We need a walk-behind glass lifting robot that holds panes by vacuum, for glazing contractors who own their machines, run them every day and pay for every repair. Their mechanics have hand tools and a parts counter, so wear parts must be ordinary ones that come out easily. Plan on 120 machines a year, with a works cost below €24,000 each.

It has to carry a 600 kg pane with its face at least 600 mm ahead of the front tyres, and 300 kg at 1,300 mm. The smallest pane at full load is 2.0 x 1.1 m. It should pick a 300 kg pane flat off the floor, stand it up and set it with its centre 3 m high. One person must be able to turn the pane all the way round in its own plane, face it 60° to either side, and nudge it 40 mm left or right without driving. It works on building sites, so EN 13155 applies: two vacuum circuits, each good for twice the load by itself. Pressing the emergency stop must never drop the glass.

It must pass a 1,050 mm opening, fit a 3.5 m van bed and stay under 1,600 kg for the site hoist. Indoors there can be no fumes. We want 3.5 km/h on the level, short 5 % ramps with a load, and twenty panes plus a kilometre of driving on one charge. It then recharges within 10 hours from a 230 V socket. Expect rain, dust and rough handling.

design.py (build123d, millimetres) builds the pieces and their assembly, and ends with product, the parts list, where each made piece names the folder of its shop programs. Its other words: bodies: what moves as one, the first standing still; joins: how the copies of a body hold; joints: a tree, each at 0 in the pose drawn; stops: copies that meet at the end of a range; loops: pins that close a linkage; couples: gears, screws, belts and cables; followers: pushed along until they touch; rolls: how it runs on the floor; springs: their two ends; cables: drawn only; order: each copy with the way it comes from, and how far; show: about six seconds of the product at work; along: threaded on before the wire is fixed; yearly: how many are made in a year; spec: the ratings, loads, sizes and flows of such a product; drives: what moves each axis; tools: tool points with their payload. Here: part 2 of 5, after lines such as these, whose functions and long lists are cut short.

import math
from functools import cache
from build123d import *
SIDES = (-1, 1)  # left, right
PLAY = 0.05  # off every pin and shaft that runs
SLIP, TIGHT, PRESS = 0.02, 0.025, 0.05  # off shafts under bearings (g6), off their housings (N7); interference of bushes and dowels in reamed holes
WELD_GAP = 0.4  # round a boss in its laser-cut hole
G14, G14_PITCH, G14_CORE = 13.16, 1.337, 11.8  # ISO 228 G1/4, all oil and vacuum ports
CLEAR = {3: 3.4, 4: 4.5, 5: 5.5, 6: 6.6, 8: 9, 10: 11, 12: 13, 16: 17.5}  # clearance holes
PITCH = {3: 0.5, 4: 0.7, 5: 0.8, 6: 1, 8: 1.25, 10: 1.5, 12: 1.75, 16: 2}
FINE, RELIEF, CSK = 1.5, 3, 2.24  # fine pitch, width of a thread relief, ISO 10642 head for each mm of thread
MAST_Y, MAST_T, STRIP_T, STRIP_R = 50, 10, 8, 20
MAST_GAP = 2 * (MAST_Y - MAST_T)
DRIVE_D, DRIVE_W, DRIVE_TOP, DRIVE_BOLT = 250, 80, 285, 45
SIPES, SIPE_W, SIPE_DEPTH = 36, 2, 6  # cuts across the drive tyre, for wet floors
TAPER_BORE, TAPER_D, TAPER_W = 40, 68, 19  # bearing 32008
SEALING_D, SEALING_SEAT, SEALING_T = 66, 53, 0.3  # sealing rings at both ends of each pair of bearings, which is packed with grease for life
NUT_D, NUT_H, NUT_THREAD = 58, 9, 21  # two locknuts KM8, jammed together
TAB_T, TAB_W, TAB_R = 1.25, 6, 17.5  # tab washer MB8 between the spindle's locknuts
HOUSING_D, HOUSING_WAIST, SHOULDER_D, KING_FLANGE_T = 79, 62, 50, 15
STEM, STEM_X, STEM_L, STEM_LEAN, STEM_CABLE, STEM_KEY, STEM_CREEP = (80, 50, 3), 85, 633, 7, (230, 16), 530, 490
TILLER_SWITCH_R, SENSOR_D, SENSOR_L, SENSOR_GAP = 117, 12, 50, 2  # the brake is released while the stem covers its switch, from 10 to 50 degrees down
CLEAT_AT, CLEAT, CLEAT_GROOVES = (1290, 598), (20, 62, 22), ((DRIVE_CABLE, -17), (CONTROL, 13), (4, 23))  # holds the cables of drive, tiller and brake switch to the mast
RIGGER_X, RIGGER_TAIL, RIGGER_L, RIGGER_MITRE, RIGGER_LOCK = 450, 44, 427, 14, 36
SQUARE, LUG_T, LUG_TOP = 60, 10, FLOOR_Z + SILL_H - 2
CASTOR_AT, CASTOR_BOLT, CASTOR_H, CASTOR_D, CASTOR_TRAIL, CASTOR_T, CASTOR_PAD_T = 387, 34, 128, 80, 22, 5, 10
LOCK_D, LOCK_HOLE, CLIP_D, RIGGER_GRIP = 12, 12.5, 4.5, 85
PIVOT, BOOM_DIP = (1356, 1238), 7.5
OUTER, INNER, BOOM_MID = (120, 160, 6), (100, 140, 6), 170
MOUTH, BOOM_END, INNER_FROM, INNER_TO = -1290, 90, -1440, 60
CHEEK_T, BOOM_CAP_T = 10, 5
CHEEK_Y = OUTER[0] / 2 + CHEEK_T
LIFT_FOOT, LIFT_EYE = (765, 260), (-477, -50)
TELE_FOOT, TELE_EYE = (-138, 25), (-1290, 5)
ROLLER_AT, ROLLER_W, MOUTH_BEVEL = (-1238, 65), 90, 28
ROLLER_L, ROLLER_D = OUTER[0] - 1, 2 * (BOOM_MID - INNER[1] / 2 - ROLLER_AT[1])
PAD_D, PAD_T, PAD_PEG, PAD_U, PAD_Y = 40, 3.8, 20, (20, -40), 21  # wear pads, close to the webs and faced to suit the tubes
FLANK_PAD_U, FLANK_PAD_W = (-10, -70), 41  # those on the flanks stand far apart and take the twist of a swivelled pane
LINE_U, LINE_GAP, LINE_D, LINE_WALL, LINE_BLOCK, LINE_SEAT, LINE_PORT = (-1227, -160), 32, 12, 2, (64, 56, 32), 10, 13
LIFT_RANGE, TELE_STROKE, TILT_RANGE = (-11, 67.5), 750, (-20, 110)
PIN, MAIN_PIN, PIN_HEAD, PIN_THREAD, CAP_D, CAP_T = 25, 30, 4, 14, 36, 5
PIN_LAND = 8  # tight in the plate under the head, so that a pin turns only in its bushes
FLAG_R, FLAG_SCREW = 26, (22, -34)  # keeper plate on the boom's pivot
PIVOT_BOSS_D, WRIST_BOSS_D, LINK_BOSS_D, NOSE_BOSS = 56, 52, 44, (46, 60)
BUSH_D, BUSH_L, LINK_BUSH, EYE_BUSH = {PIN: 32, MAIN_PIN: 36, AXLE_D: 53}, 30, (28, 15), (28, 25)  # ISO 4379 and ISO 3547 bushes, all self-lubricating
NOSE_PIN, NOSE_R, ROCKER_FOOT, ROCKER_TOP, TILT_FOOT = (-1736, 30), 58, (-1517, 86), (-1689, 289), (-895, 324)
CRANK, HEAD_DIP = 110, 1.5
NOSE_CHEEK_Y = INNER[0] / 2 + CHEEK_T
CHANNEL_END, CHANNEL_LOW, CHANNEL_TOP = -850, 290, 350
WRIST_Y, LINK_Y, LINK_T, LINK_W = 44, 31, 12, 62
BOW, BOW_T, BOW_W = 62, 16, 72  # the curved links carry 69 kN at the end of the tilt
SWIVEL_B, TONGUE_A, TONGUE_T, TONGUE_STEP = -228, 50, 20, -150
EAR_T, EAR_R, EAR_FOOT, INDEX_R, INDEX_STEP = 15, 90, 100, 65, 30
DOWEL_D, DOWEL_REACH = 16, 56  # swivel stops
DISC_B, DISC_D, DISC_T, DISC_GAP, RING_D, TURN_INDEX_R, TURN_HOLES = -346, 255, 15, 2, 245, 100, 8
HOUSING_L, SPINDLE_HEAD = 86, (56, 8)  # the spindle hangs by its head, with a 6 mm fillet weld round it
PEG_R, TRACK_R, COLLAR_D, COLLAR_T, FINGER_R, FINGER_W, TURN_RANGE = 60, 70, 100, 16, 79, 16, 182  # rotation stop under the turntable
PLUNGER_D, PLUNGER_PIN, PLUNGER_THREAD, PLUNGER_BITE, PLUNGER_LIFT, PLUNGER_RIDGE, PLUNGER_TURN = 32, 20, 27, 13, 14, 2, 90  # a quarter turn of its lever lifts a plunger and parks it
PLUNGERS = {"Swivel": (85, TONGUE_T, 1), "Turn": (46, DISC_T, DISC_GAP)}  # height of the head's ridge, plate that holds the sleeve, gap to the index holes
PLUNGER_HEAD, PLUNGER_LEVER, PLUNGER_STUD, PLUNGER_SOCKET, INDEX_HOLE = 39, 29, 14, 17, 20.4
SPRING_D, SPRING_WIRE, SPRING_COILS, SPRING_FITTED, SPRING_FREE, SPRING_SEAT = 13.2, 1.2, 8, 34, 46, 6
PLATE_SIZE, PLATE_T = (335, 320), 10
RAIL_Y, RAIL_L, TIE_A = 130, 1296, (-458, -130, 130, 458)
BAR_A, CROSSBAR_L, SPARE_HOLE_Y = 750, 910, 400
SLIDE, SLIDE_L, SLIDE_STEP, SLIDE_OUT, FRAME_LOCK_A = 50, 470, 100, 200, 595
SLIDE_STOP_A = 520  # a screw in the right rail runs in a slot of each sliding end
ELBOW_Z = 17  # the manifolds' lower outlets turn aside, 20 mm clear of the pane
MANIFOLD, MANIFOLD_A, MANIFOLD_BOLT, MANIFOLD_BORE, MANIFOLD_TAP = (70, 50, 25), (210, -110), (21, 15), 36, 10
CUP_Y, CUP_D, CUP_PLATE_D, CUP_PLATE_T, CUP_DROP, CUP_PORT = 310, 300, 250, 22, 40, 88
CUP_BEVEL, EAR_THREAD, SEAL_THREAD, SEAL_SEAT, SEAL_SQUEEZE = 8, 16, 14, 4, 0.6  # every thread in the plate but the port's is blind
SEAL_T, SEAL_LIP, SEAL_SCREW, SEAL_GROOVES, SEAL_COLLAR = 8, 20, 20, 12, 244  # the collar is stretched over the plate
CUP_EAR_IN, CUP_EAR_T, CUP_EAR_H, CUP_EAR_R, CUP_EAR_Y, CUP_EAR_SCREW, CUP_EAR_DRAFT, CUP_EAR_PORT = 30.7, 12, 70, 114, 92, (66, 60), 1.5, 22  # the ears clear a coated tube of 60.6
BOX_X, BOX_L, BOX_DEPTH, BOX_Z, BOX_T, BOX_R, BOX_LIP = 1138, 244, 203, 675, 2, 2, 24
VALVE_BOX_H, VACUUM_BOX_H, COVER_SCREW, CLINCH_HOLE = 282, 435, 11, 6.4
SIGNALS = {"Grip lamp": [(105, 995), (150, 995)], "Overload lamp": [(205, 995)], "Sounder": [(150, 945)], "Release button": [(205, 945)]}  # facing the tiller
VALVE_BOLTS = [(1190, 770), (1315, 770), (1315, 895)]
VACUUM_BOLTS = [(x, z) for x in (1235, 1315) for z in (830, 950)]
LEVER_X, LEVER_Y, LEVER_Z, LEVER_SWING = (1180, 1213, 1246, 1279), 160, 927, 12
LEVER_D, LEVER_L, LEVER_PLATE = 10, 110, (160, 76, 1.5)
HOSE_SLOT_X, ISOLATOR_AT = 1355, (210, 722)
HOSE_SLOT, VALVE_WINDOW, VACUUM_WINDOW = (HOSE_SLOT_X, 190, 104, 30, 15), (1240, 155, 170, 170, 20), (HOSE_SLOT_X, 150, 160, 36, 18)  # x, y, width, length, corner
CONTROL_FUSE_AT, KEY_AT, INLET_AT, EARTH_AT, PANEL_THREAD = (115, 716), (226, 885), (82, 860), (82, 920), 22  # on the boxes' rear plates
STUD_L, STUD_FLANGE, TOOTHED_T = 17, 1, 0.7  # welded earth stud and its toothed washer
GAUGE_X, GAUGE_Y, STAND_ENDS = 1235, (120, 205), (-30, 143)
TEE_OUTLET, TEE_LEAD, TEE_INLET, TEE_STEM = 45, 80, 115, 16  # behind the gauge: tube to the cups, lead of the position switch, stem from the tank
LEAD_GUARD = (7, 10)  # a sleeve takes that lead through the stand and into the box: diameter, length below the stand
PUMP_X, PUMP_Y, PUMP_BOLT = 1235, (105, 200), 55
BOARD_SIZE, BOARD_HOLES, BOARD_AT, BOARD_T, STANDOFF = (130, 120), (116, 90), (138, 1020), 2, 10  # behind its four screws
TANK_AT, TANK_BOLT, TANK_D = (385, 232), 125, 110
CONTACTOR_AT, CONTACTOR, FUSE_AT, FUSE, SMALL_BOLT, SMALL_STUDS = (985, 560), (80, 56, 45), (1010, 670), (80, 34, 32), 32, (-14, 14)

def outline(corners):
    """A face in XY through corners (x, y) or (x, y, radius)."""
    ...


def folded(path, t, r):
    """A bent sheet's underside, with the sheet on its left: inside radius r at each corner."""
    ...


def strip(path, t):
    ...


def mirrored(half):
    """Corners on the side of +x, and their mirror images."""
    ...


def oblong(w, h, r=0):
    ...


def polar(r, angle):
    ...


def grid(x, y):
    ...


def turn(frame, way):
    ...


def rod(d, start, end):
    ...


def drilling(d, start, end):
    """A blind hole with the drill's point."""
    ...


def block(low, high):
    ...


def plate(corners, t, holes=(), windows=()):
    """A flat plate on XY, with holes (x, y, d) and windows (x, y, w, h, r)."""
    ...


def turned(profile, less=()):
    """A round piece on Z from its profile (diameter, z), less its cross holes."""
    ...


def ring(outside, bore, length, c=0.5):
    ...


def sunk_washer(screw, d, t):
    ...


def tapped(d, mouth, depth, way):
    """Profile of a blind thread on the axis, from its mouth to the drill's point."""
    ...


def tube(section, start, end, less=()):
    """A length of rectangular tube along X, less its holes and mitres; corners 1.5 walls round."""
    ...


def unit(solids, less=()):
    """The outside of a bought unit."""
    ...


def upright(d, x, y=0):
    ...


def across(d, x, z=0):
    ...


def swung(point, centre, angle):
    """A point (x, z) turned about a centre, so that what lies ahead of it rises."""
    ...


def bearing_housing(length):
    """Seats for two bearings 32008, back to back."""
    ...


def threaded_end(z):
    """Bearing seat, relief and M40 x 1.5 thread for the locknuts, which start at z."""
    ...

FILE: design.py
@cache
def make_tiller_head():
    """A pallet-truck head; its spigot fills the stem."""
    side = [(-52, 0), (46, 0), (50, 44, 24), (165, 62, 30), (215, 135, 40), (168, 192, 35), (20, 150, 90), (-74, 102, 50)]
    with BuildPart() as part:
        extrude(Plane.XZ * outline(side), amount=42, both=True)
        fillet([e for e in part.edges() if abs(e.center().Y) > 41 and e.center().Z > 1], 16)
        for s in SIDES:
            root = Plane((38, s * 20, 86), (1, 0, 0), (0, s, 0)) * outline(oblong(160, 76, 30))
            tip = Plane((55, s * 155, 84), (1, 0, 0), (0, s, 0)) * outline(oblong(70, 44, 20))
            loft([root, tip])
        extrude(outline(oblong(STEM[0] - 2 * STEM[2] - 0.6, STEM[1] - 2 * STEM[2] - 0.1, 4)), amount=-50)
        add([across(CLEAR[8], 0, -25), rod(14, (20, 0, -51), (20, 0, -10)), make_tiller_grips(), make_throttle(), make_belly_button()], mode=Mode.SUBTRACT)
    return part.part


@cache
def make_tiller_grips():
    with BuildPart() as part:
        with BuildLine() as path:
            FilletPolyline((48, -150, 84), (125, -192, 96), (182, -66, 148), (182, 66, 148), (125, 192, 96), (48, 150, 84), radius=24)
        with BuildSketch(Plane(path.line @ 0, z_dir=path.line % 0)):
            Circle(15)
        sweep(path=path.line)
    return part.part


@cache
def make_throttle():
    with BuildPart() as part:
        with BuildSketch(Plane.XZ):
            with Locations((118, 150)):
                Ellipse(40, 34)
        extrude(amount=78, both=True)
        fillet(part.faces().filter_by(Plane.XZ).edges(), 8)
    return part.part


@cache
def make_belly_button():
    with BuildPart() as part:
        extrude(Plane.XZ * outline([(160, 182, 1), (204, 154, 1), (221, 160, 5), (198, 201, 20), (156, 200, 5)]), amount=30, both=True)
    return part.part


@cache
def make_drive_motor():
    """Motor and hub gearing, on the bracket by which the wheel hangs."""
    z, w, pad = DRIVE_D / 2, DRIVE_W / 2, DRIVE_BOLT + 17
    body = [rod(150, (0, w - 5, z), (0, -w - 2, z)), rod(156, (0, -w - 2, z), (0, -w - 22, z)), rod(128, (0, -w - 22, z), (0, -110, z)),
            block((-55, -w - 22, z), (55, -w - 4, DRIVE_TOP - 20)), block((-pad, -pad, DRIVE_TOP - 24), (pad, pad, DRIVE_TOP)), block((-30, -105, z + 55), (30, -62, z + 85))]
    return unit(body, [rod(10, (x, y, DRIVE_TOP - 20), (x, y, DRIVE_TOP)) for x, y in grid(DRIVE_BOLT, DRIVE_BOLT)])


@cache
def make_drive_brake():
    return turned([(0, 0), (108, 0), (108, 48, 6), (0, 48)])


@cache
def make_drive_hub():
    w = DRIVE_W / 2
    return turned([(150.1, -w), (DRIVE_D - 44, -w), (DRIVE_D - 44, w), (0, w), (0, w - 4.8), (150.1, w - 4.8)])


@cache
def make_drive_tyre():
    w = DRIVE_W / 2
    tread = turned([(DRIVE_D - 44, -w), (DRIVE_D, -w + 2, 8), (DRIVE_D, w - 2, 8), (DRIVE_D - 44, w)])
    sipe = (DRIVE_D / 2 - SIPE_DEPTH, -SIPE_W / 2, -DRIVE_W), (DRIVE_D / 2 + 5, SIPE_W / 2, DRIVE_W)
    return unit([tread], [Rot(0, 0, 360 * (i + 0.5) / SIPES) * block(*sipe) for i in range(SIPES)])


# ---------------------------------------------------------------- outriggers

@cache
def make_outrigger_lug():
    """Holes: pivot, lock when swung out, lock when folded."""
    root, edge = -RIGGER_TAIL, RIGGER_LOCK + 22
    return plate([(-42, root), (edge + 4, root), (edge, 20, 25), (20, edge, 20), (-36, edge, 20)], LUG_T, [(*at, LOCK_HOLE) for at in ((0, 0), (0, RIGGER_LOCK), (RIGGER_LOCK, 0))])


RIGGER_HEEL = RIGGER_TAIL - (SQUARE / 2 - 3) * math.tan(math.radians(RIGGER_MITRE)) - 0.9


@cache
def make_outrigger():
    """The long corner of the mitred heel stops on the sill."""
    mitre = Pos(-RIGGER_HEEL, 0, 0) * Rot(0, 0, RIGGER_MITRE) * block((-50, -50, -50), (0, 50, 50))
    return tube((SQUARE, SQUARE, 4), -60, RIGGER_L, [mitre, upright(LOCK_HOLE, 0), upright(LOCK_HOLE, RIGGER_LOCK)])


@cache
def make_outrigger_cap():
    return plate(oblong(SQUARE - 2, SQUARE - 2, 5), 4)


@cache
def make_castor_pad():
    return plate(oblong(2 * RIGGER_TAIL - 0.2, 2 * RIGGER_TAIL - 0.2, 8), CASTOR_PAD_T, [(*at, 6) for at in grid(CASTOR_BOLT, CASTOR_BOLT)])


@cache
def make_castor_plate():
    top = plate(oblong(82, 82, 7), CASTOR_T, [(*at, CLEAR[6]) for at in grid(CASTOR_BOLT, CASTOR_BOLT)])
    return unit([Pos(0, 0, -CASTOR_T) * top, turned([(0, -CASTOR_T), (60, -CASTOR_T), (60, -11), (16, -11), (16, -18), (26, -18), (26, -21), (0, -21)])])


@cache
def make_castor_fork():
    z = CASTOR_D / 2 - CASTOR_H
    leg = plate([(-24, -17), (24, -17), (CASTOR_TRAIL + 20, -45, 30), (CASTOR_TRAIL + 14, z - 14, 12), (CASTOR_TRAIL - 14, z - 14, 12)], CASTOR_T)
    legs = [Pos(0, y, 0) * Rot(90, 0, 0) * leg for y in (-17, 17 + CASTOR_T)]
    return unit([Pos(0, 0, -17.9) * ring(66, 16.1, 6.8), *legs, rod(12, (CASTOR_TRAIL, -26, z), (CASTOR_TRAIL, 26, z))])


@cache
def make_castor_wheel():
    return turned([(12.1, -16.8), (26, -16.8), (30, -12), (CASTOR_D, -16, 9), (CASTOR_D, 16, 9), (30, 12), (26, 16.8), (12.1, 16.8)])


def lock_pin(grip):
    """A headed pin; the detent balls in the outrigger's are left out"""
    return turned([(0, 9), (22, 9, 3), (22, 0), (LOCK_D, 0), (LOCK_D, -grip - 5), (LOCK_D - 3, -grip - 8), (0, -grip - 8)])


@cache
def make_outrigger_pin():
    return lock_pin(RIGGER_GRIP)


# ---------------------------------------------------------------- boom

SIDE_PAD_U, MOUTH_MID = MOUTH + 74, MOUTH + OUTER[1] / 2 * math.tan(math.radians(MOUTH_BEVEL))
BOOM_SWITCH_W = INNER[2] - INNER[1] / 2  # faces the end of the inner boom's floor


@cache
def make_outer_boom():
    """Behind the mouth plates its end is cut back, to clear the roller."""
    bevel = Pos(MOUTH_MID, 0, 0) * Rot(0, -MOUTH_BEVEL, 0) * block((-150, -100, -150), (0, 100, 150))
    return tube(OUTER, MOUTH - 5, BOOM_END, [bevel, across(PAD_PEG, SIDE_PAD_U)])


@cache
def make_boom_cap():
    return plate(oblong(OUTER[0] - 4, OUTER[1] - 4, 8), BOOM_CAP_T, [(0, BOOM_SWITCH_W, SENSOR_D)])


@cache
def make_boom_cheek():
    corners = [(-226, 205, 8), (-226, 110), (-172, 0, 30), (-14, -88, 50), (92, -26, 60), (116, 104, 80), (84, 205, 8)]
    return plate(corners, CHEEK_T, [(0, 0, MAIN_PIN), (*TELE_FOOT, PIN), (LINE_U[1], BOOM_MID, 8), (*FLAG_SCREW, 6)])


@cache
def make_lift_lug():
    u, w = LIFT_EYE
    return plate([(u - 182, 135, 6), (u - 44, w - 42, 42), (u + 58, w - 42, 50), (u + 60, 135, 6)], CHEEK_T, [(u, w, PIN)])


@cache
def make_mouth_plate():
    u, w = ROLLER_AT
    return plate([(MOUTH + 2, 238, 4), (MOUTH + 2, w - 30, 28), (u + 32, w - 30, 28), (u + 32, 125), (u + 48, 135, 4), (u + 48, 238, 4)], CHEEK_T, [(u, w, PIN), (LINE_U[0], BOOM_MID, 8)])


@cache
def make_roller():
    bore, end, w = BUSH_D[PIN], ROLLER_L / 2, ROLLER_W / 2
    half = [(bore, end - 0.5), (bore + 1, end), (42, end), (42, w), (ROLLER_D - 2, w), (ROLLER_D - 0.1, w - 1)]
    return turned(half + [(d, -z) for d, z in half[::-1]])


@cache
def make_wear_pad():
    return turned([(0, -5), (PAD_PEG - 1, -5), (PAD_PEG + 0.1, -4), (PAD_PEG + 0.1, 0), (PAD_D, 0), (PAD_D, PAD_T - 1), (PAD_D - 4, PAD_T), (0, PAD_T)])


@cache
def make_inner_boom():
    return tube(INNER, INNER_FROM, INNER_TO, [*(upright(PAD_PEG, u, s * PAD_Y) for u in PAD_U for s in SIDES), *(across(PAD_PEG, u, s * FLANK_PAD_W) for u in FLANK_PAD_U for s in SIDES)])


@cache
def make_nose_cheek():
    (u, w), (eye_u, eye_w), neck = NOSE_PIN, TELE_EYE, MOUTH - 67
    corners = [(u - NOSE_R, w - NOSE_R, NOSE_R - 1), (eye_u + 28, eye_w - 30, 28), (eye_u + 28, eye_w + 28, 26), (neck, eye_w + 34, 15), (neck, 245, 20), (neck + 45, CHANNEL_LOW - 10, 20),
               (CHANNEL_END, CHANNEL_LOW), (CHANNEL_END, CHANNEL_TOP), (neck - 10, CHANNEL_TOP, 25), (u - NOSE_R, w + 31, NOSE_R - 1)]
    return plate(corners, CHEEK_T, [(u, w, NOSE_BOSS[0] + WELD_GAP)] + [(*at, PIN) for at in (ROCKER_FOOT, TELE_EYE, TILT_FOOT)])


@cache
def make_channel_end():
    return plate(oblong(INNER[0], CHANNEL_TOP - CHANNEL_LOW), 8)


@cache
def make_nose_boss():
    (seat, d), top = NOSE_BOSS, 2 * CHEEK_T
    return turned([(MAIN_PIN + 1, 0), (seat - 1, 0), (seat, 0.5), (seat, CHEEK_T), (d, CHEEK_T), (d, top - 1), (d - 2, top), (MAIN_PIN + 1, top), (MAIN_PIN, top - 0.5), (MAIN_PIN, 0.5)])


@cache
def make_line_block():
    """Two passages, with a G1/4 port at each end."""
    l, h, t = LINE_BLOCK
    with BuildPart() as part:
        Box(l, h, t, align=(Align.CENTER, Align.CENTER, Align.MIN))
        Hole(CLEAR[8] / 2)
        for x, y in grid(l / 2, LINE_GAP / 2):
            for cut, d, depth in ((rod, LINE_D - 2 * LINE_WALL, l / 2), (drilling, G14_CORE, LINE_PORT + 5), (rod, G14, LINE_PORT)):
                add(cut(d, (x, y, t / 2), (x - math.copysign(depth, x), y, t / 2)), mode=Mode.SUBTRACT)
    return part.part


@cache
def make_pipe_union():
    """Stud coupling ISO 8434-1, with its cutting ring and nut."""
    body = [rod(G14, (0, 0, -11), (0, 0, 0)), hexagon(19, 7), rod(18, (0, 0, 7), (0, 0, 11)), Pos(0, 0, 11) * hexagon(22, 15)]
    return unit(body, [upright(LINE_D - 2 * LINE_WALL, 0), rod(LINE_D, (0, 0, LINE_SEAT), (0, 0, 30))])


PIPE_L = LINE_U[1] - LINE_U[0] - LINE_BLOCK[0] - 2 * LINE_SEAT


@cache
def make_boom_pipe():
    return turned([(LINE_D - 2 * LINE_WALL, 0), (LINE_D, 0), (LINE_D, PIPE_L), (LINE_D - 2 * LINE_WALL, PIPE_L)])


def pivot_pin(d, grip):
    """Head on z = 0, shank below it; the cap is screwed to its end."""
    shank = [(d + PRESS, 0), (d + PRESS, -PIN_LAND), (d - PLAY, -PIN_LAND - 1), (d - PLAY, 2 - grip), (d - 2, -grip)]
    return turned([(0, PIN_HEAD), (d + 4, PIN_HEAD), (d + 6, PIN_HEAD - 1), (d + 6, 0), *shank, *tapped(6, -grip, PIN_THREAD, 1)])


@cache
def make_main_pin():
    return pivot_pin(MAIN_PIN, 2 * CHEEK_Y)


@cache
def make_boom_pin():
    return pivot_pin(PIN, 2 * CHEEK_Y)


@cache
def make_nose_pin():
    return pivot_pin(PIN, 2 * NOSE_CHEEK_Y)


@cache
def make_foot_pin():
    return pivot_pin(PIN, 2 * MAST_Y)


@cache
def make_link_pin():
    return pivot_pin(PIN, 2 * WRIST_Y)


@cache
def make_pin_cap():
    return sunk_washer(6, CAP_D, CAP_T)


@cache
def make_keeper_plate():
    reach = math.hypot(*FLAG_SCREW)
    with BuildPart() as part:
        add(plate([(-FLAG_R - 1, -FLAG_R - 10, FLAG_R - 4), (reach + 30, 0, 13), (-FLAG_R - 1, FLAG_R + 10, FLAG_R - 4)], CAP_T, [(reach, 0, CLEAR[6])]))
        with Locations((0, 0, CAP_T)):
            CounterSinkHole(CLEAR[6] / 2, CSK * 3, CAP_T, 90)
    return part.part


# ---------------------------------------------------------------- hydraulic cylinders

LINK_EYE = swung((NOSE_PIN[0] - CRANK, NOSE_PIN[1]), NOSE_PIN, -HEAD_DIP)
ROCKER_L, LINK_L = math.dist(ROCKER_FOOT, ROCKER_TOP), math.dist(LINK_EYE, ROCKER_TOP)


def lift_length(angle):
    u, w = swung(LIFT_EYE, (0, 0), angle - BOOM_DIP)
    return math.dist(LIFT_FOOT, (PIVOT[0] + u, PIVOT[1] + w))


def tele_length(out):
    return math.dist(TELE_FOOT, (TELE_EYE[0] - out, TELE_EYE[1]))


def tilt_length(angle):
    eye = Vector(*swung(LINK_EYE, NOSE_PIN, angle)) - Vector(*ROCKER_FOOT)
    opening = math.degrees(math.acos((ROCKER_L**2 + eye.length**2 - LINK_L**2) / (2 * ROCKER_L * eye.length)))
    return (Vector(*ROCKER_FOOT) + eye.normalized().rotate(Axis.Z, -opening) * ROCKER_L - Vector(*TILT_FOOT)).length


# outside, bore, rod, foot pin to the gland's face, width of foot and eye; lengths as drawn, shut and open
CYLINDERS = {"Lift": (80, 70, 40, 765, MAST_GAP - 2, OUTER[0] - 2, lift_length(0), lift_length(LIFT_RANGE[0]), lift_length(LIFT_RANGE[1])),
             "Telescope": (60, 50, 32, 955, OUTER[0] - 2, INNER[0] - 2, tele_length(0), tele_length(0), tele_length(TELE_STROKE)),
             "Tilt": (90, 80, 35, 440, INNER[0] - 2, 2 * (LINK_Y - BOW_T - 1), tilt_length(0), tilt_length(TILT_RANGE[1]), tilt_length(TILT_RANGE[0]))}
EYE_D, BARREL_FLOOR, GLAND_L, GLAND_SHOWS, VALVE_THREAD = 48, 18, 45, 22, 11
BARREL_FROM = {"Lift": 60, "Telescope": 35, "Tilt": 35}
VALVE_SEATS = {"Telescope": Plane((17, -44, 166), (1, 0, 0), (0, -1, 0)).location, "Tilt": Plane((69, 0, 115), (0, 1, 0), (1, 0, 0)).location}
VALVE_SIZES = {"Telescope": (62, 76, 66), "Tilt": (56, 90, 46)}
LIFT_PORTS, TELE_PORTS, TILT_PORTS = [(-62, -20, 195), (-62, 12, 195)], [(82, -82, 80), (62, -102, 76)], [(92, -58, 138), (100, -38, 170)]
LOAD_PORT = Plane((-80, 0, 140), (0, 1, 0), (-1, 0, 0)).location  # on the cylinder's side of the lift's counterbalance valve


def valve_screws(name):
    return grid(VALVE_SIZES[name][0] / 2 - 8, VALVE_SIZES[name][1] / 2 - 8)


def valve_block(name, fittings):
    (w, l, h), seat = VALVE_SIZES[name], VALVE_SEATS[name]
    holes = [seat * rod(d, (x, y, low), (x, y, h)) for x, y in valve_screws(name) for d, low in ((CLEAR[6], 0), (11, h - 6))]
    return unit([seat * block((-w / 2, -l / 2, 0), (w / 2, l / 2, h)), *fittings], holes)


def eye(z, width):
    return rod(EYE_D, (0, -width / 2, z), (0, width / 2, z))


@cache
def make_barrel(name):
    outside, bore, _, length, foot, *_ = CYLINDERS[name]
    start, top, r = BARREL_FROM[name], length - GLAND_SHOWS, outside / 2
    way = {"Lift": Vector(0, -1), "Telescope": Vector(-0.5, -0.87), "Tilt": Vector(1, 0)}[name]
    port, feed = Vector(0, 0, top - 50), way * (r + 7)
    body = [eye(0, foot), rod(40, (0, 0, 0), (0, 0, start + 1)), rod(outside, (0, 0, start), (0, 0, top)), rod(22, port, port + way * (r + 16))]
    less = [across(EYE_BUSH[0], 0), rod(bore, (0, 0, start + BARREL_FLOOR), (0, 0, top))]
    if name == "Lift":  # its counterbalance valve is part of the barrel
        body += [rod(9, port + feed, Vector(0, 0, 150) + feed), block((-80, -r, 120), (0, r - 8, 170)), rod(20, (0, 0, 150), (0, -r - 13, 150)), *(rod(18, (x, y, 160), (x, y, z)) for x, y, z in LIFT_PORTS)]
        less.append(LOAD_PORT * rod(G14, (0, 0, 0), (0, 0, -14)))
    else:
        seat, size = VALVE_SEATS[name], VALVE_SIZES[name]
        body += [seat * block((-size[0] / 2, -size[1] / 2, -seat.position.dot(turn(seat, (0, 0, 1)))), (size[0] / 2, size[1] / 2, 0))] + [rod(10, port + feed, Vector(0, 0, 150) + feed)] * (name == "Tilt")
        less += [seat * rod(6, (x, y, 0), (x, y, -VALVE_THREAD)) for x, y in valve_screws(name)]
    return unit(body, less)


@cache
def make_gland(name):
    outside, bore, rod_d, length, *_ = CYLINDERS[name]
    return turned([(rod_d, length - GLAND_L), (bore, length - GLAND_L), (bore, length - GLAND_SHOWS), (outside, length - GLAND_SHOWS), (outside, length - 2), (outside - 4, length), (rod_d, length)])


@cache
def make_rod(name):
    _, bore, rod_d, length, _, width, now, shut, wide = CYLINDERS[name]
    low, top = BARREL_FROM[name] + BARREL_FLOOR + now - shut, length - GLAND_L - (wide - now)
    body = [rod(bore - PLAY, (0, 0, low), (0, 0, top)), rod(rod_d - PLAY, (0, 0, top), (0, 0, now - 60)), rod(min(rod_d - PLAY, width - 1), (0, 0, now - 60), (0, 0, now - 10)), eye(now, width)]
    if name != "Lift":
        body.append(Pos(0, 0, now - 105) * plate([polar(rod_d / 2 + 5, 60 * i) for i in range(6)], 22))
    return unit(body, [across(EYE_BUSH[0], 0, now)])


@cache
def make_telescope_valve():
    """Double counterbalance valve, with its two cartridges and two elbows."""
    body = [rod(24, (x, -76, 200), (x, -76, 236)) for x in (2, 30)]
    for x, y, z in TELE_PORTS:
        body += [rod(14, (40, y + 2, z + 98), (x + 8, y + 2, z + 98)), rod(17, (x, y, z + 108), (x, y, z))]
    return valve_block("Telescope", body)


@cache
def make_tilt_valve():
    """Double counterbalance valve, with a cartridge at each end and two hose ends."""
    body = [rod(24, (95, 0, 40), (95, 0, 190)), rod(18, (110, 0, 100), (131, 0, 100))]
    for x, y, z in TILT_PORTS:
        body += [rod(14, (x, 0, z - 42), (x, y - 8, z - 42)), rod(17, (x, y, z - 52), (x, y, z))]
    return valve_block("Tilt", body)


@cache
def make_load_switch():
    return unit([rod(G14, (0, 0, -11), (0, 0, 0)), hexagon(27, 12), rod(34, (0, 0, 12), (0, 0, 80))])


# ---------------------------------------------------------------- head

TONGUE_LOW = SWIVEL_B - WRIST_Y
EAR_H = SWIVEL_B - DISC_B
SWIVEL_STOPS = [(s * DOWEL_REACH, -WRIST_Y - DOWEL_D / 2) for s in SIDES]
COLLAR_SWING = TURN_RANGE - 180 + math.degrees(math.asin((FINGER_W + DOWEL_D) / 2 / PEG_R))  # gives back the angle that finger and dowel take up, so that the frame makes a whole turn


@cache
def make_rocker():
    r = LINK_W / 2
    return plate([(-r - 3, -r, r), (ROCKER_L + r, -r, r), (ROCKER_L + r, r, r), (-r - 3, r, r)], LINK_T, [(0, 0, LINK_BOSS_D + WELD_GAP), (ROCKER_L, 0, PIN)])


@cache
def make_rocker_boss():
    return ring(LINK_BOSS_D, BUSH_D[PIN], INNER[0] - 2)


@cache
def make_curved_link():
    """Bowed, to pass round the tilt pin."""
    with BuildPart() as part:
        with BuildSketch():
            with BuildLine() as bow:
                SagittaArc((0, 0), (LINK_L, 0), BOW)
            SlotArc(bow.line.edge(), BOW_W)
            Circle((LINK_BOSS_D + WELD_GAP) / 2, mode=Mode.SUBTRACT)
            with Locations((LINK_L, 0)):
                Circle(LINK_BUSH[0] / 2, mode=Mode.SUBTRACT)
        extrude(amount=BOW_T)
    return part.part


@cache
def make_link_boss():
    return ring(LINK_BOSS_D, BUSH_D[PIN], 2 * LINK_Y + 1)


@cache
def make_wrist_plate():
    a, leg = TONGUE_A, TONGUE_A + TONGUE_T
    corners = [(-CRANK - 42, 32, 30), (-95, -110, 20), (-leg, TONGUE_STEP), (-a, TONGUE_STEP), (-a, -100, 5), (a, -100, 5), (a, TONGUE_STEP), (leg + 12, TONGUE_STEP, 5), (88, -60, 60), (42, 54, 45)]
    return plate(corners, LINK_T, [(0, 0, WRIST_BOSS_D + WELD_GAP), (-CRANK, 0, PIN)])


@cache
def make_wrist_boss():
    return ring(WRIST_BOSS_D, BUSH_D[MAIN_PIN], INNER[0] - 2)


def tongue(holes):
    neck = WRIST_Y - LINK_T
    return plate(mirrored([(WRIST_Y, TONGUE_LOW, WRIST_Y - 1), (WRIST_Y, TONGUE_STEP), (neck, TONGUE_STEP), (neck, -70)]), TONGUE_T, [(0, SWIVEL_B, MAIN_PIN), *holes])


@cache
def make_front_tongue():
    return tongue([(0, SWIVEL_B + INDEX_R, PLUNGER_THREAD)])


@cache
def make_rear_tongue():
    return tongue([])


@cache
def make_swivel_ear():
    holes = [(0, 0, WRIST_BOSS_D + WELD_GAP)] + [(*polar(INDEX_R, angle), INDEX_HOLE) for angle in range(0, 181, INDEX_STEP)] + [(*at, DOWEL_D - PRESS) for at in SWIVEL_STOPS]
    return plate(mirrored([(EAR_FOOT, -EAR_H), (EAR_R - 3, EAR_R, EAR_R - 1)]), EAR_T, holes)


@cache
def make_turntable():
    return unit([turned([(SHOULDER_D + WELD_GAP, 0), (DISC_D, 0), (DISC_D, DISC_T), (SHOULDER_D + WELD_GAP, DISC_T)])], [upright(PLUNGER_THREAD, TURN_INDEX_R), upright(DOWEL_D - PRESS, 0, PEG_R)])


@cache
def make_spindle():
    (d, head), seat = SPINDLE_HEAD, DISC_T + DISC_GAP
    end = seat + HOUSING_L + NUT_THREAD
    with BuildPart() as part:
        add(turned([(0, -head), (d, -head), (d, 0), (SHOULDER_D, 0), (SHOULDER_D, seat - SEALING_T), (TAPER_BORE - SLIP, seat - SEALING_T), *threaded_end(seat + HOUSING_L), (0, end)]))
        with BuildSketch(Plane.YZ.offset(TAB_R - 0.5)):
            with Locations((0, end)):
                SlotCenterToCenter(2 * (NUT_THREAD - TAB_W), TAB_W, rotation=90)
        extrude(amount=5, mode=Mode.SUBTRACT)
    return part.part


@cache
def make_stop_collar():
    """Lies loose round the spindle housing; the turntable's dowel carries its finger to either end of the notch in the index ring."""
    with BuildPart() as part:
        with BuildSketch():
            Circle(COLLAR_D / 2)
            Rectangle(FINGER_R, FINGER_W, align=(Align.MIN, Align.CENTER))
            Circle(HOUSING_D / 2 + 0.3, mode=Mode.SUBTRACT)
        extrude(amount=COLLAR_T)
    return part.part


def vee(apex):
    """All that lies inside a right-angled V along X."""
    return extrude(Plane.YZ * outline([(0, apex), (40, apex + 40), (-40, apex + 40)]), amount=40, both=True, mode=Mode.PRIVATE)


def sleeve_blank(name):
    length, wall, _ = PLUNGERS[name]
    seat, top = length - SPRING_SEAT, length + PLUNGER_LIFT
    step = seat - SPRING_FITTED + PLUNGER_LIFT + 1
    return turned([(PLUNGER_PIN, -wall), (PLUNGER_THREAD - 2, -wall), (PLUNGER_THREAD, 1 - wall), (PLUNGER_THREAD, -RELIEF), (PLUNGER_THREAD - 2.2, -RELIEF), (PLUNGER_THREAD - 2.2, 0), (PLUNGER_D, 0),
                   (PLUNGER_D, top), (10.2, top), (10.2, seat), (14, seat), (14, step), (PLUNGER_PIN, step)])


def plunger_sleeve(name):
    """The head's wedge climbs out of the V in its end, and rests on the flats beside it."""
    return unit([sleeve_blank(name)], [vee(PLUNGERS[name][0] - PLUNGER_RIDGE / 2)])


def plunger_bolt(name):
    length, wall, gap = PLUNGERS[name]
    tip, collar, d = -wall - gap - PLUNGER_BITE, length - SPRING_SEAT - SPRING_FITTED, PLUNGER_PIN - 2 * PLAY
    return turned([(0, tip), (d - 2, tip), (d, tip + 1), (d, collar), (10, collar), (10, length + PLUNGER_STUD - 1), (8, length + PLUNGER_STUD), (0, length + PLUNGER_STUD)])


@cache
def make_swivel_sleeve():
    return plunger_sleeve("Swivel")


@cache
def make_swivel_plunger():
    return plunger_bolt("Swivel")


@cache
def make_turn_sleeve():
    return plunger_sleeve("Turn")


@cache
def make_turn_plunger():
    return plunger_bolt("Turn")


def head_blank():
    return turned([*tapped(10, 0, PLUNGER_SOCKET, 1)[::-1], (PLUNGER_D, 0), (PLUNGER_D, PLUNGER_HEAD - 1), (PLUNGER_D - 2, PLUNGER_HEAD), (0, PLUNGER_HEAD)])


@cache
def make_plunger_head():
    with BuildPart() as part:
        add(head_blank())
        add(vee(-PLUNGER_RIDGE / 2), mode=Mode.INTERSECT)
        add(rod(LEVER_D, (-20, 0, PLUNGER_LEVER), (20, 0, PLUNGER_LEVER)), mode=Mode.SUBTRACT)
    return part.part


@cache
def make_plunger_spring():
    return turned([(SPRING_D - 2 * SPRING_WIRE, 0), (SPRING_D, 0), (SPRING_D, SPRING_FITTED), (SPRING_D - 2 * SPRING_WIRE, SPRING_FITTED)])


@cache
def make_ball_knob():
    return unit([Solid.make_sphere(17.5, Plane((0, 0, 15)))], [block((-20, -20, -20), (20, 20, 0)), rod(LEVER_D, (0, 0, 0), (0, 0, 16))])


@cache
def make_grip():
    return turned([(LEVER_D, 0), (18, 0), (25, 62, 60), (22, 85, 8), (0, 85), (0, 16), (LEVER_D, 16)])


# ---------------------------------------------------------------- cup frame

FRAME_TUBE, RAIL_TUBE, SLIDE_TUBE = (SQUARE, SQUARE, 3), (SQUARE, SQUARE, 4), (SLIDE, SLIDE, 4)


@cache
def make_centre_plate():
    return plate(oblong(PLATE_SIZE[0], PLATE_SIZE[1] - 16, 5), PLATE_T, [(0, 0, HOUSING_D + WELD_GAP)])


@cache
def make_index_ring():
    with BuildPart() as part:
        with BuildSketch():
            Circle(RING_D / 2)
            Circle(TRACK_R, mode=Mode.SUBTRACT)
            notch = [swung((FINGER_W / 2, -r), (0, 0), -COLLAR_SWING) for r in (COLLAR_D / 2, FINGER_R + 7)]
            add(outline(mirrored(notch)), mode=Mode.SUBTRACT)
            with PolarLocations(TURN_INDEX_R, TURN_HOLES):
                Circle(INDEX_HOLE / 2, mode=Mode.SUBTRACT)
        extrude(amount=DISC_T)
    return part.part


@cache
def make_spindle_housing():
    return bearing_housing(HOUSING_L)


def rail(side):
    a, b = MANIFOLD_BOLT
    bolts = [rod(4, (MANIFOLD_A[side > 0] + s * a, 0, b), (MANIFOLD_A[side > 0] + s * a, side * SQUARE, b)) for s in SIDES]
    stops = [rod(8, (s * SLIDE_STOP_A, 0, 0), (s * SLIDE_STOP_A, SQUARE, 0)) for s in SIDES if side > 0]
    return tube(RAIL_TUBE, -RAIL_L / 2, RAIL_L / 2, [*(upright(LOCK_HOLE, s * FRAME_LOCK_A) for s in SIDES), *bolts, *stops])


@cache
def make_left_rail():
    return rail(-1)


@cache
def make_right_rail():
    return rail(1)


@cache
def make_tie():
    return tube(FRAME_TUBE, SQUARE / 2 - RAIL_Y, RAIL_Y - SQUARE / 2)


@cache
def make_stub():
    return tube(FRAME_TUBE, RAIL_Y + SQUARE / 2, CROSSBAR_L / 2, [across(CLEAR[12], y) for y in (CUP_Y, SPARE_HOLE_Y)])


@cache
def make_crossbar():
    return tube(FRAME_TUBE, -CROSSBAR_L / 2, CROSSBAR_L / 2, [across(CLEAR[12], y) for y in (-SPARE_HOLE_Y, -CUP_Y, 0, CUP_Y, SPARE_HOLE_Y)])


@cache
def make_slide():
    end = BAR_A - SQUARE / 2
    with BuildPart() as part:
        add(tube(SLIDE_TUBE, end - SLIDE_L, end, [upright(LOCK_HOLE, FRAME_LOCK_A - out) for out in range(0, SLIDE_OUT + 1, SLIDE_STEP)]))
        with BuildSketch(Plane.XZ):
            with Locations((SLIDE_STOP_A - SLIDE_OUT / 2, 0)):
                SlotOverall(SLIDE_OUT + 8, CLEAR[8])
        extrude(amount=-SLIDE, mode=Mode.SUBTRACT)
    return part.part


@cache
def make_tube_plug():
    """Its gripping ribs are left out"""
    inside = SQUARE - 2 * FRAME_TUBE[2]
    return unit([plate(oblong(SQUARE, SQUARE, 4.5), 4), Pos(0, 0, -14) * plate(oblong(inside, inside, 2), 14, windows=[(0, 0, inside - 5, inside - 5, 1)])])


@cache
def make_frame_pin():
    pull_ring = Pos(0, 0, 20) * Rot(0, 0, 40) * Rot(90, 0, 0) * Solid.make_torus(14, 1.3)
    return unit([lock_pin(SQUARE + CLIP_D), pull_ring], [across(CLIP_D + 0.1, 0, -SQUARE - CLIP_D / 2 - 0.3)])


@cache
def make_linch_pin():
    """DIN 11023. Its spring ring, which snaps over the pin's end, stands open"""
    return unit([rod(CLIP_D, (0, 0, -26), (0, 0, 0)), block((-2.4, -5, 0), (6, 5, 8)), Pos(1.5, 0, 4) * Rot(0, -30, 0) * Pos(0, 0, -18) * Rot(0, 90, 0) * Solid.make_torus(18, 1.3)])


MANIFOLD_PORTS = [Pos(0, MANIFOLD[1] / 2, MANIFOLD[2] / 2) * Rot(-90, 0, 0), Pos(0, -MANIFOLD[1] / 2, MANIFOLD[2] / 2) * Rot(90, 0, 0),
                  *(Pos(s * MANIFOLD[0] / 2, -6, MANIFOLD[2] / 2) * Rot(0, s * 90, 0) for s in SIDES)]


@cache
def make_manifold():
    """One inlet on top, and three outlets."""
    with BuildPart() as part:
        Box(*MANIFOLD, align=(Align.CENTER, Align.CENTER, Align.MIN))
        with Locations(*((s * MANIFOLD_BOLT[0], MANIFOLD_BOLT[1]) for s in SIDES)):
            Hole(CLEAR[4] / 2)
        for port in MANIFOLD_PORTS:
            add([port * drilling(G14_CORE, (0, 0, 0), (0, 0, -MANIFOLD_BORE)), port * rod(G14, (0, 0, 0), (0, 0, -MANIFOLD_TAP))], mode=Mode.SUBTRACT)
    return part.part


CUP_EAR_SCREWS = grid(*CUP_EAR_SCREW)
SEAL_SCREWS = grid(SEAL_SCREW, SEAL_SCREW)
CUP_THREADS = [(8, CUP_EAR_SCREWS, 0, -EAR_THREAD), (6, SEAL_SCREWS, -CUP_PLATE_T, SEAL_THREAD)]


@cache
def make_cup_plate():
    profile = [(0, 0), (CUP_PLATE_D - 2 * CUP_BEVEL, 0), (CUP_PLATE_D, -CUP_BEVEL), (CUP_PLATE_D, -CUP_PLATE_T), (0, -CUP_PLATE_T)]
    holes = [upright(G14, CUP_PORT)]
    for d, spots, z, depth in CUP_THREADS:
        for x, y in spots:
            holes += [rod(d, (x, y, z), (x, y, z + depth)), drilling(round(d - PITCH[d], 1), (x, y, z), (x, y, z + depth + math.copysign(2, depth)))]
    return turned(profile, holes)

@cache
def make_cup_seal():
    """A face with radial air channels, a collar round the plate, and the lip."""
    face = -SEAL_T
    profile = [(0, 0), (SEAL_COLLAR, 0), (SEAL_COLLAR, 9), (CUP_PLATE_D + 9, 9, 2), (CUP_PLATE_D + 16, 0, 8), (CUP_D, 4 - SEAL_LIP, 2), (CUP_D, -SEAL_LIP), (CUP_D - 6, -SEAL_LIP), (CUP_PLATE_D, face, 8), (0, face)]
    with BuildPart() as part:
        add(turned(profile))
        with BuildSketch(Plane.XY.offset(face)):
            Circle(18)
            with PolarLocations(62, SEAL_GROOVES):
                Rectangle(104, 6)
        extrude(amount=1.5, mode=Mode.SUBTRACT)
        add(upright(10, CUP_PORT), mode=Mode.SUBTRACT)
        for x, y in SEAL_SCREWS:
            add([upright(CLEAR[6], x, y), rod(13, (x, y, face), (x, y, -SEAL_SEAT))], mode=Mode.SUBTRACT)
    return part.part


def ear_casting(stock=0):
    """A cheek, a foot and two ribs, all drawn away from the crossbar; stock lies under the foot."""
    x, t, h, lean = CUP_EAR_IN, CUP_EAR_T, CUP_EAR_H, math.tan(math.radians(CUP_EAR_DRAFT))
    reach = CUP_EAR_R + 1 - x
    with BuildPart() as part:
        foot = [Plane.YZ.offset(x + a) * outline(mirrored([(CUP_EAR_Y - a * lean, -stock - (reach - a) * lean * (stock > 0)), (CUP_EAR_Y - a * lean, t - a * lean)])) for a in (0, reach)]
        loft(foot)
        add(upright(2 * CUP_EAR_R, 0), mode=Mode.INTERSECT)
        loft([Plane.YZ.offset(x + a) * outline(mirrored([(CUP_EAR_Y - 1 - a * lean * 2, 6), (38 - a * lean, h - a * lean)])) for a in (0, t)])
        for s in SIDES:
            loft([Plane.YZ.offset(a) * outline([(s * 30 - w, 6), (s * 30 + w, 6), (s * 30 + w, z), (s * 30 - w, z)]) for a, z, w in ((x + t - 1, h - 3, 5.5), (93, 9, 4))])
        fillet([e for e in part.edges() if e.is_interior], 2.5)
    return part.part


EAR_SEAT, EAR_SCREW_Z = CUP_EAR_IN + CUP_EAR_T, CUP_EAR_T - 1


@cache
def make_cup_ear():
    with BuildPart() as part:
        add(ear_casting())
        add(rod(CLEAR[12], (0, 0, CUP_DROP), (100, 0, CUP_DROP)), mode=Mode.SUBTRACT)
        with Locations(*((CUP_EAR_SCREW[0], s * CUP_EAR_SCREW[1], EAR_SCREW_Z) for s in SIDES)):
            CounterSinkHole(CLEAR[8] / 2, CSK * 4, CUP_EAR_T, 90)
    return part.part


@cache
def make_port_ear():
    return unit([make_cup_ear()], [upright(CUP_EAR_PORT, CUP_PORT)])


@cache
def make_push_fitting():
    """Tightened by a 5 mm key in its bore."""
    return unit([rod(G14, (0, 0, -8), (0, 0, 0)), plate([polar(9.5, 60 * i) for i in range(6)], 8), rod(14.5, (0, 0, 8), (0, 0, 20))], [Pos(0, 0, -9) * hexagon(5, 16), rod(8, (0, 0, 6), (0, 0, 21))])


@cache
def make_push_elbow():
    body = [rod(G14, (0, 0, -8), (0, 0, 0)), plate([polar(9.5, 60 * i) for i in range(6)], 8), rod(15, (0, 0, 8), (0, 0, ELBOW_Z + 8)), rod(14, (0, 0, ELBOW_Z), (22, 0, ELBOW_Z))]
    return unit(body, [rod(6, (0, 0, -9), (0, 0, ELBOW_Z + 4)), rod(5, (0, 0, ELBOW_Z), (9, 0, ELBOW_Z)), rod(8, (8, 0, ELBOW_Z), (23, 0, ELBOW_Z))])


@cache
def make_hose_end():
    return unit([rod(G14, (0, 0, -11), (0, 0, 0)), plate([polar(11, 60 * i) for i in range(6)], 20), rod(18, (0, 0, 20), (0, 0, 55))], [upright(6, 0), rod(14, (0, 0, 30), (0, 0, 56))])


# ---------------------------------------------------------------- boxes; x outward from the mast, y up, z along the robot

BOX_SPAN = BOX_L - 2 * BOX_T


def box_path(height):
    return folded([(BOX_DEPTH, height - BOX_LIP), (BOX_DEPTH, height), (0, height), (0, 0), (BOX_DEPTH, 0), (BOX_DEPTH, BOX_LIP)], BOX_T, BOX_R)


def box_z(x, side):
    return side * (x - BOX_X - BOX_L / 2) + BOX_SPAN / 2


def cover_screws(height):
    return [(BOX_SPAN / 2 + z, height / 2 + y) for z, y in grid(BOX_SPAN / 2 - COVER_SCREW, height / 2 - COVER_SCREW - 3)]


def box_window(side, level, x, y, w, l, r=0):
    return Plane((y - MAST_Y, level - 5, box_z(x, side)), (1, 0, 0), (0, 1, 0)) * plate(oblong(w, l, r or min(w, l) / 2), 10)


def box_frame(height, side, bolts, windows):
    with BuildPart() as part:
        extrude(strip(box_path(height), BOX_T), amount=BOX_SPAN)
        add([rod(CLINCH_HOLE, (BOX_DEPTH - 5, y, z), (BOX_DEPTH + 5, y, z)) for z, y in cover_screws(height)], mode=Mode.SUBTRACT)
        add([rod(CLEAR[8], (-5, z - BOX_Z, box_z(x, side)), (5, z - BOX_Z, box_z(x, side))) for x, z in bolts], mode=Mode.SUBTRACT)
        add(windows, mode=Mode.SUBTRACT)
    return part.part


def box_end(height, holes=(), windows=()):
    """Its holes and windows are measured from the robot's middle and from the floor."""
    r = BOX_R + BOX_T
    return plate([(0, 0, r), (BOX_DEPTH, 0, r), (BOX_DEPTH, height, r), (0, height, r)], BOX_T, *([(y - MAST_Y, z - BOX_Z, *size) for y, z, *size in cuts] for cuts in (holes, windows)))


def box_cover(height):
    return plate([(-BOX_T, 2, 2), (BOX_L - BOX_T, 2, 2), (BOX_L - BOX_T, height - 2, 2), (-BOX_T, height - 2, 2)], BOX_T, [(*at, CLEAR[5]) for at in cover_screws(height)])


LEVER_SLOT = 2 * ((BOX_Z + VALVE_BOX_H - LEVER_Z) * math.tan(math.radians(LEVER_SWING)) + (LEVER_D / 2 + 0.1) / math.cos(math.radians(LEVER_SWING)))
BOARD_SCREWS = [(BOARD_AT[0] + y, BOARD_AT[1] + z) for y, z in grid(BOARD_HOLES[0] / 2, BOARD_HOLES[1] / 2)]
STAND_HOLES = [(0, TEE_STEM + 1), (TEE_LEAD, LEAD_GUARD[0] + 1), (TEE_INLET, TEE_STEM + 1)]


@cache
def make_valve_box():
    slots = [box_window(-1, VALVE_BOX_H, x, LEVER_Y, LEVER_SLOT, LEVER_D + 2) for x in LEVER_X]
    return box_frame(VALVE_BOX_H, -1, VALVE_BOLTS, slots + [box_window(-1, VALVE_BOX_H, *HOSE_SLOT), box_window(-1, 0, *VALVE_WINDOW)])


@cache
def make_lever_plate():
    l, w, t = LEVER_PLATE
    return plate(oblong(l, w, 30), t, windows=[(x - sum(LEVER_X) / 4, 0, LEVER_D + 4, LEVER_SLOT + 4, LEVER_D / 2 + 2) for x in LEVER_X])


@cache
def make_valve_box_front():
    return box_end(VALVE_BOX_H)


@cache
def make_valve_box_rear():
    return box_end(VALVE_BOX_H, [(*ISOLATOR_AT, PANEL_THREAD + 0.5), *((CONTROL_FUSE_AT[0] + s * SMALL_BOLT, CONTROL_FUSE_AT[1], CLEAR[6]) for s in SIDES)])


@cache
def make_valve_box_cover():
    return box_cover(VALVE_BOX_H)


@cache
def make_vacuum_box():
    holes = [box_window(1, VACUUM_BOX_H, GAUGE_X + x, y, d, d) for y in GAUGE_Y for x, d in STAND_HOLES]
    holes += [box_window(1, 0, PUMP_X + s * PUMP_BOLT, y, CLEAR[6], CLEAR[6]) for y in PUMP_Y for s in SIDES]
    return box_frame(VACUUM_BOX_H, 1, VACUUM_BOLTS, holes + [box_window(1, 0, *VACUUM_WINDOW)])


@cache
def make_vacuum_box_front():
    return box_end(VACUUM_BOX_H, [(*at, CLEAR[3]) for at in BOARD_SCREWS])


@cache
def make_vacuum_box_rear():
    """Shut against rain: the pumps breathe through the window in the box's floor."""
    return box_end(VACUUM_BOX_H, [(*at, PANEL_THREAD + 0.5) for at in sum(SIGNALS.values(), [KEY_AT, INLET_AT])])


@cache
def make_valve_stand():
    return tube(FRAME_TUBE, *STAND_ENDS, [upright(d, x) for x, d in STAND_HOLES])


@cache
def make_vacuum_box_cover():
    return box_cover(VACUUM_BOX_H)


@cache
def make_relay_board():
    return plate(oblong(*BOARD_SIZE), BOARD_T, [(*at, 3.2) for at in grid(BOARD_HOLES[0] / 2, BOARD_HOLES[1] / 2)])


# ---------------------------------------------------------------- bought units in the boxes and under the hood

VALVE_LOW, VALVE_FLANGE = 800, 12
WORK_PORTS = [[Vector(x, y, VALVE_LOW + 15) for y in (-90, -122)] for x in LEVER_X]
PUMP_PORTS = [Vector(x, -198, VALVE_LOW + 15) for x in LEVER_X[:2]]


@cache
def make_valve_bank():
    """Four open-centre spools with a relief valve; a switch on each spool starts the pump. With the cover off, its hand pump moves a machine that has no power."""
    wall = -MAST_Y - BOX_T
    body = [block((1160, wall - VALVE_FLANGE, 755), (1328, wall, 908)), block((1160, -LEVER_Y - 52, 832), (1300, wall - 1, 873)), rod(26, (1300, -LEVER_Y, 852), (1322, -LEVER_Y, 852))]
    body += [rod(18, port, port + Vector(0, 0, 20)) for port in sum(WORK_PORTS, PUMP_PORTS)]
    body += [rod(30, (1280, -LEVER_Y - 64, 800), (1280, -LEVER_Y - 64, 885)), rod(20, (1280, -LEVER_Y - 54, 892), (1280, -LEVER_Y - 86, 892))]
    less = [rod(CLEAR[8], (x, 0, z), (x, -90, z)) for x, z in VALVE_BOLTS] + [rod(12, (1280, -LEVER_Y - 60, 892), (1280, -LEVER_Y - 87, 892))]
    for x in LEVER_X:
        body += [block((x - 14, -LEVER_Y - 22, 872), (x + 14, -LEVER_Y + 22, LEVER_Z + 6)), rod(24, (x, -LEVER_Y, VALVE_LOW), (x, -LEVER_Y, 833))]
        less += [block((x - 8.2, -LEVER_Y - 17, LEVER_Z - 15), (x + 8.2, -LEVER_Y + 17, LEVER_Z + 7)), rod(6.1, (x - 13, -LEVER_Y, LEVER_Z), (x + 13, -LEVER_Y, LEVER_Z))]
    return unit(body, less)


@cache
def make_lever_socket():
    return unit([block((-8, -8, -9), (8, 8, 20)), rod(6, (-12.8, 0, 0), (12.8, 0, 0))], [rod(LEVER_D, (0, 0, 5), (0, 0, 21))])


@cache
def make_lever_stem():
    return turned([(0, 0), (LEVER_D, 0), (LEVER_D, LEVER_L), (0, LEVER_L)])


@cache
def make_lever_knob():
    return turned([(LEVER_D, 0), (16, 0), (22, 52, 4), (0, 52), (0, 16), (LEVER_D, 16)])


@cache
def make_isolator():
    return unit([block((-28, -30, -52), (28, 30, 0)), rod(PANEL_THREAD, (0, 0, 0), (0, 0, 18))])


@cache
def make_stop_button():
    return turned([(22, 0), (36, 0), (36, 22), (20, 26), (20, 46), (44, 48, 3), (44, 66, 10), (0, 68), (0, 18), (22, 18)])


def bulkhead(head):
    return turned([(0, -40), (19, -40), (19, -14), (PANEL_THREAD, -14), (PANEL_THREAD, 0), (30, 0), (30, head, 2), (0, head)])


@cache
def make_key_switch():
    return unit([bulkhead(8), block((-1.2, -11, 7), (1.2, 11, 30))])


@cache
def make_mains_inlet():
    """With its cap on."""
    return bulkhead(22)


@cache
def make_panel_lamp():
    return bulkhead(12)


@cache
def make_sounder():
    return unit([bulkhead(18)], [rod(3, (*polar(7, 60 * i), 15), (*polar(7, 60 * i), 19)) for i in range(6)])


@cache
def make_push_button():
    return unit([bulkhead(8), rod(20, (0, 0, 7), (0, 0, 14))])


@cache
def make_earth_stud():
    return turned([(0, 0), (7.5, 0), (7.5, STUD_FLANGE), (6, STUD_FLANGE), (6, STUD_L), (0, STUD_L)])


@cache
def make_toothed_washer():
    """Its teeth are pressed flat"""
    return turned([(6.4, 0), (11, 0), (11, TOOTHED_T), (6.4, TOOTHED_T)])


@cache
def make_panel_nut():
    return unit([hexagon(27, 6)], [upright(PANEL_THREAD, 0)])


@cache
def make_edge_grommet(w, l, r, t):
    """Lines a window in a wall t thick."""
    with BuildPart() as part:
        extrude(Pos(0, 0, -2) * outline(oblong(w + 3, l + 3, r + 1.5)), amount=2)
        extrude(outline(oblong(w, l, r)), amount=t)
        extrude(Pos(0, 0, t) * outline(oblong(w + 3, l + 3, r + 1.5)), amount=2)
        extrude(outline(oblong(w - 4, l - 4, r - 2)), amount=t + 2, both=True, mode=Mode.SUBTRACT)
    return part.part


@cache
def make_cable_cleat():
    grooves = [cut for d, y in CLEAT_GROOVES for cut in (rod(d, (-20, y, d / 2), (20, y, d / 2)), block((-20, y - d / 2, 0), (20, y + d / 2, d / 2)))]
    return unit([plate(oblong(*CLEAT[:2], 2), CLEAT[2], [(0, 0, CLEAR[6])])], grooves)


@cache
def make_vacuum_pump():
    """A diaphragm pump on rubber feet, with filter and check valve in its head."""
    body = [block((-PUMP_BOLT - 12, -35, 0), (PUMP_BOLT + 12, 35, 14)), rod(66, (-80, 0, 46), (20, 0, 46)), block((15, -38, 12), (75, 38, 108)), rod(14, (45, 0, 100), (45, 0, 122))]
    return unit(body, [rod(6, (s * PUMP_BOLT, 0, 0), (s * PUMP_BOLT, 0, 12)) for s in SIDES])


@cache
def make_vacuum_tee():
    """From the tank's stem through the slide valve, which is unlatched and then pushed to release, to the cups' side: outlet, gauge and the alarm switch's stem."""
    stems = [shape for x in (0, TEE_INLET) for shape in (rod(TEE_STEM, (x, 0, -SQUARE - 16), (x, 0, 0)), block((x - 14, -14, 0), (x + 14, 14, 42)))]
    body = [rod(17, (0, 0, 24), (TEE_INLET, 0, 24)), rod(14, (TEE_OUTLET, 0, 24), (TEE_OUTLET, 0, 50)), rod(30, (TEE_LEAD - 20, 0, 24), (TEE_LEAD + 15, 0, 24)), block((TEE_LEAD - 12, -9, 0), (TEE_LEAD + 12, 9, 16))]
    guard = rod(LEAD_GUARD[0], (TEE_LEAD, 0, -SQUARE - LEAD_GUARD[1]), (TEE_LEAD, 0, 0))
    return unit([*stems, *body, guard], [rod(G14, (0, 0, 30), (0, 0, 43))])


@cache
def make_gauge():
    return unit([rod(G14, (0, 0, -10), (0, 0, 0)), block((-7, -7, 0), (7, 7, 20)), rod(63, (0, -12, 46), (0, 16, 46))], [rod(55, (0, 14, 46), (0, 17, 46))])


@cache
def make_alarm_switch():
    return unit([rod(30, (0, 0, 0), (0, 0, 28)), block((-18, -18, 28), (18, 18, 75))], [rod(TEE_STEM, (0, 0, 0), (0, 0, 16))])


@cache
def make_vacuum_switch():
    """The tank's tube comes in at its side."""
    return unit([make_alarm_switch(), rod(14, (-12, 0, 20), (-34, 0, 20))])


@cache
def make_vacuum_tank():
    z = TANK_D / 2 + 5
    shell = Pos(0, 0, z) * Rot(0, 90, 0) * turned([(0, -110), (TANK_D, -110, 30), (TANK_D, 110, 30), (0, 110)])
    return unit([shell, plate(oblong(2 * TANK_BOLT + 24, 50, 8), 6, [(s * TANK_BOLT, 0, CLEAR[8]) for s in SIDES]), *(rod(18, (x, 0, z), (x, 0, TANK_D + 18)) for x in (30, 65))])
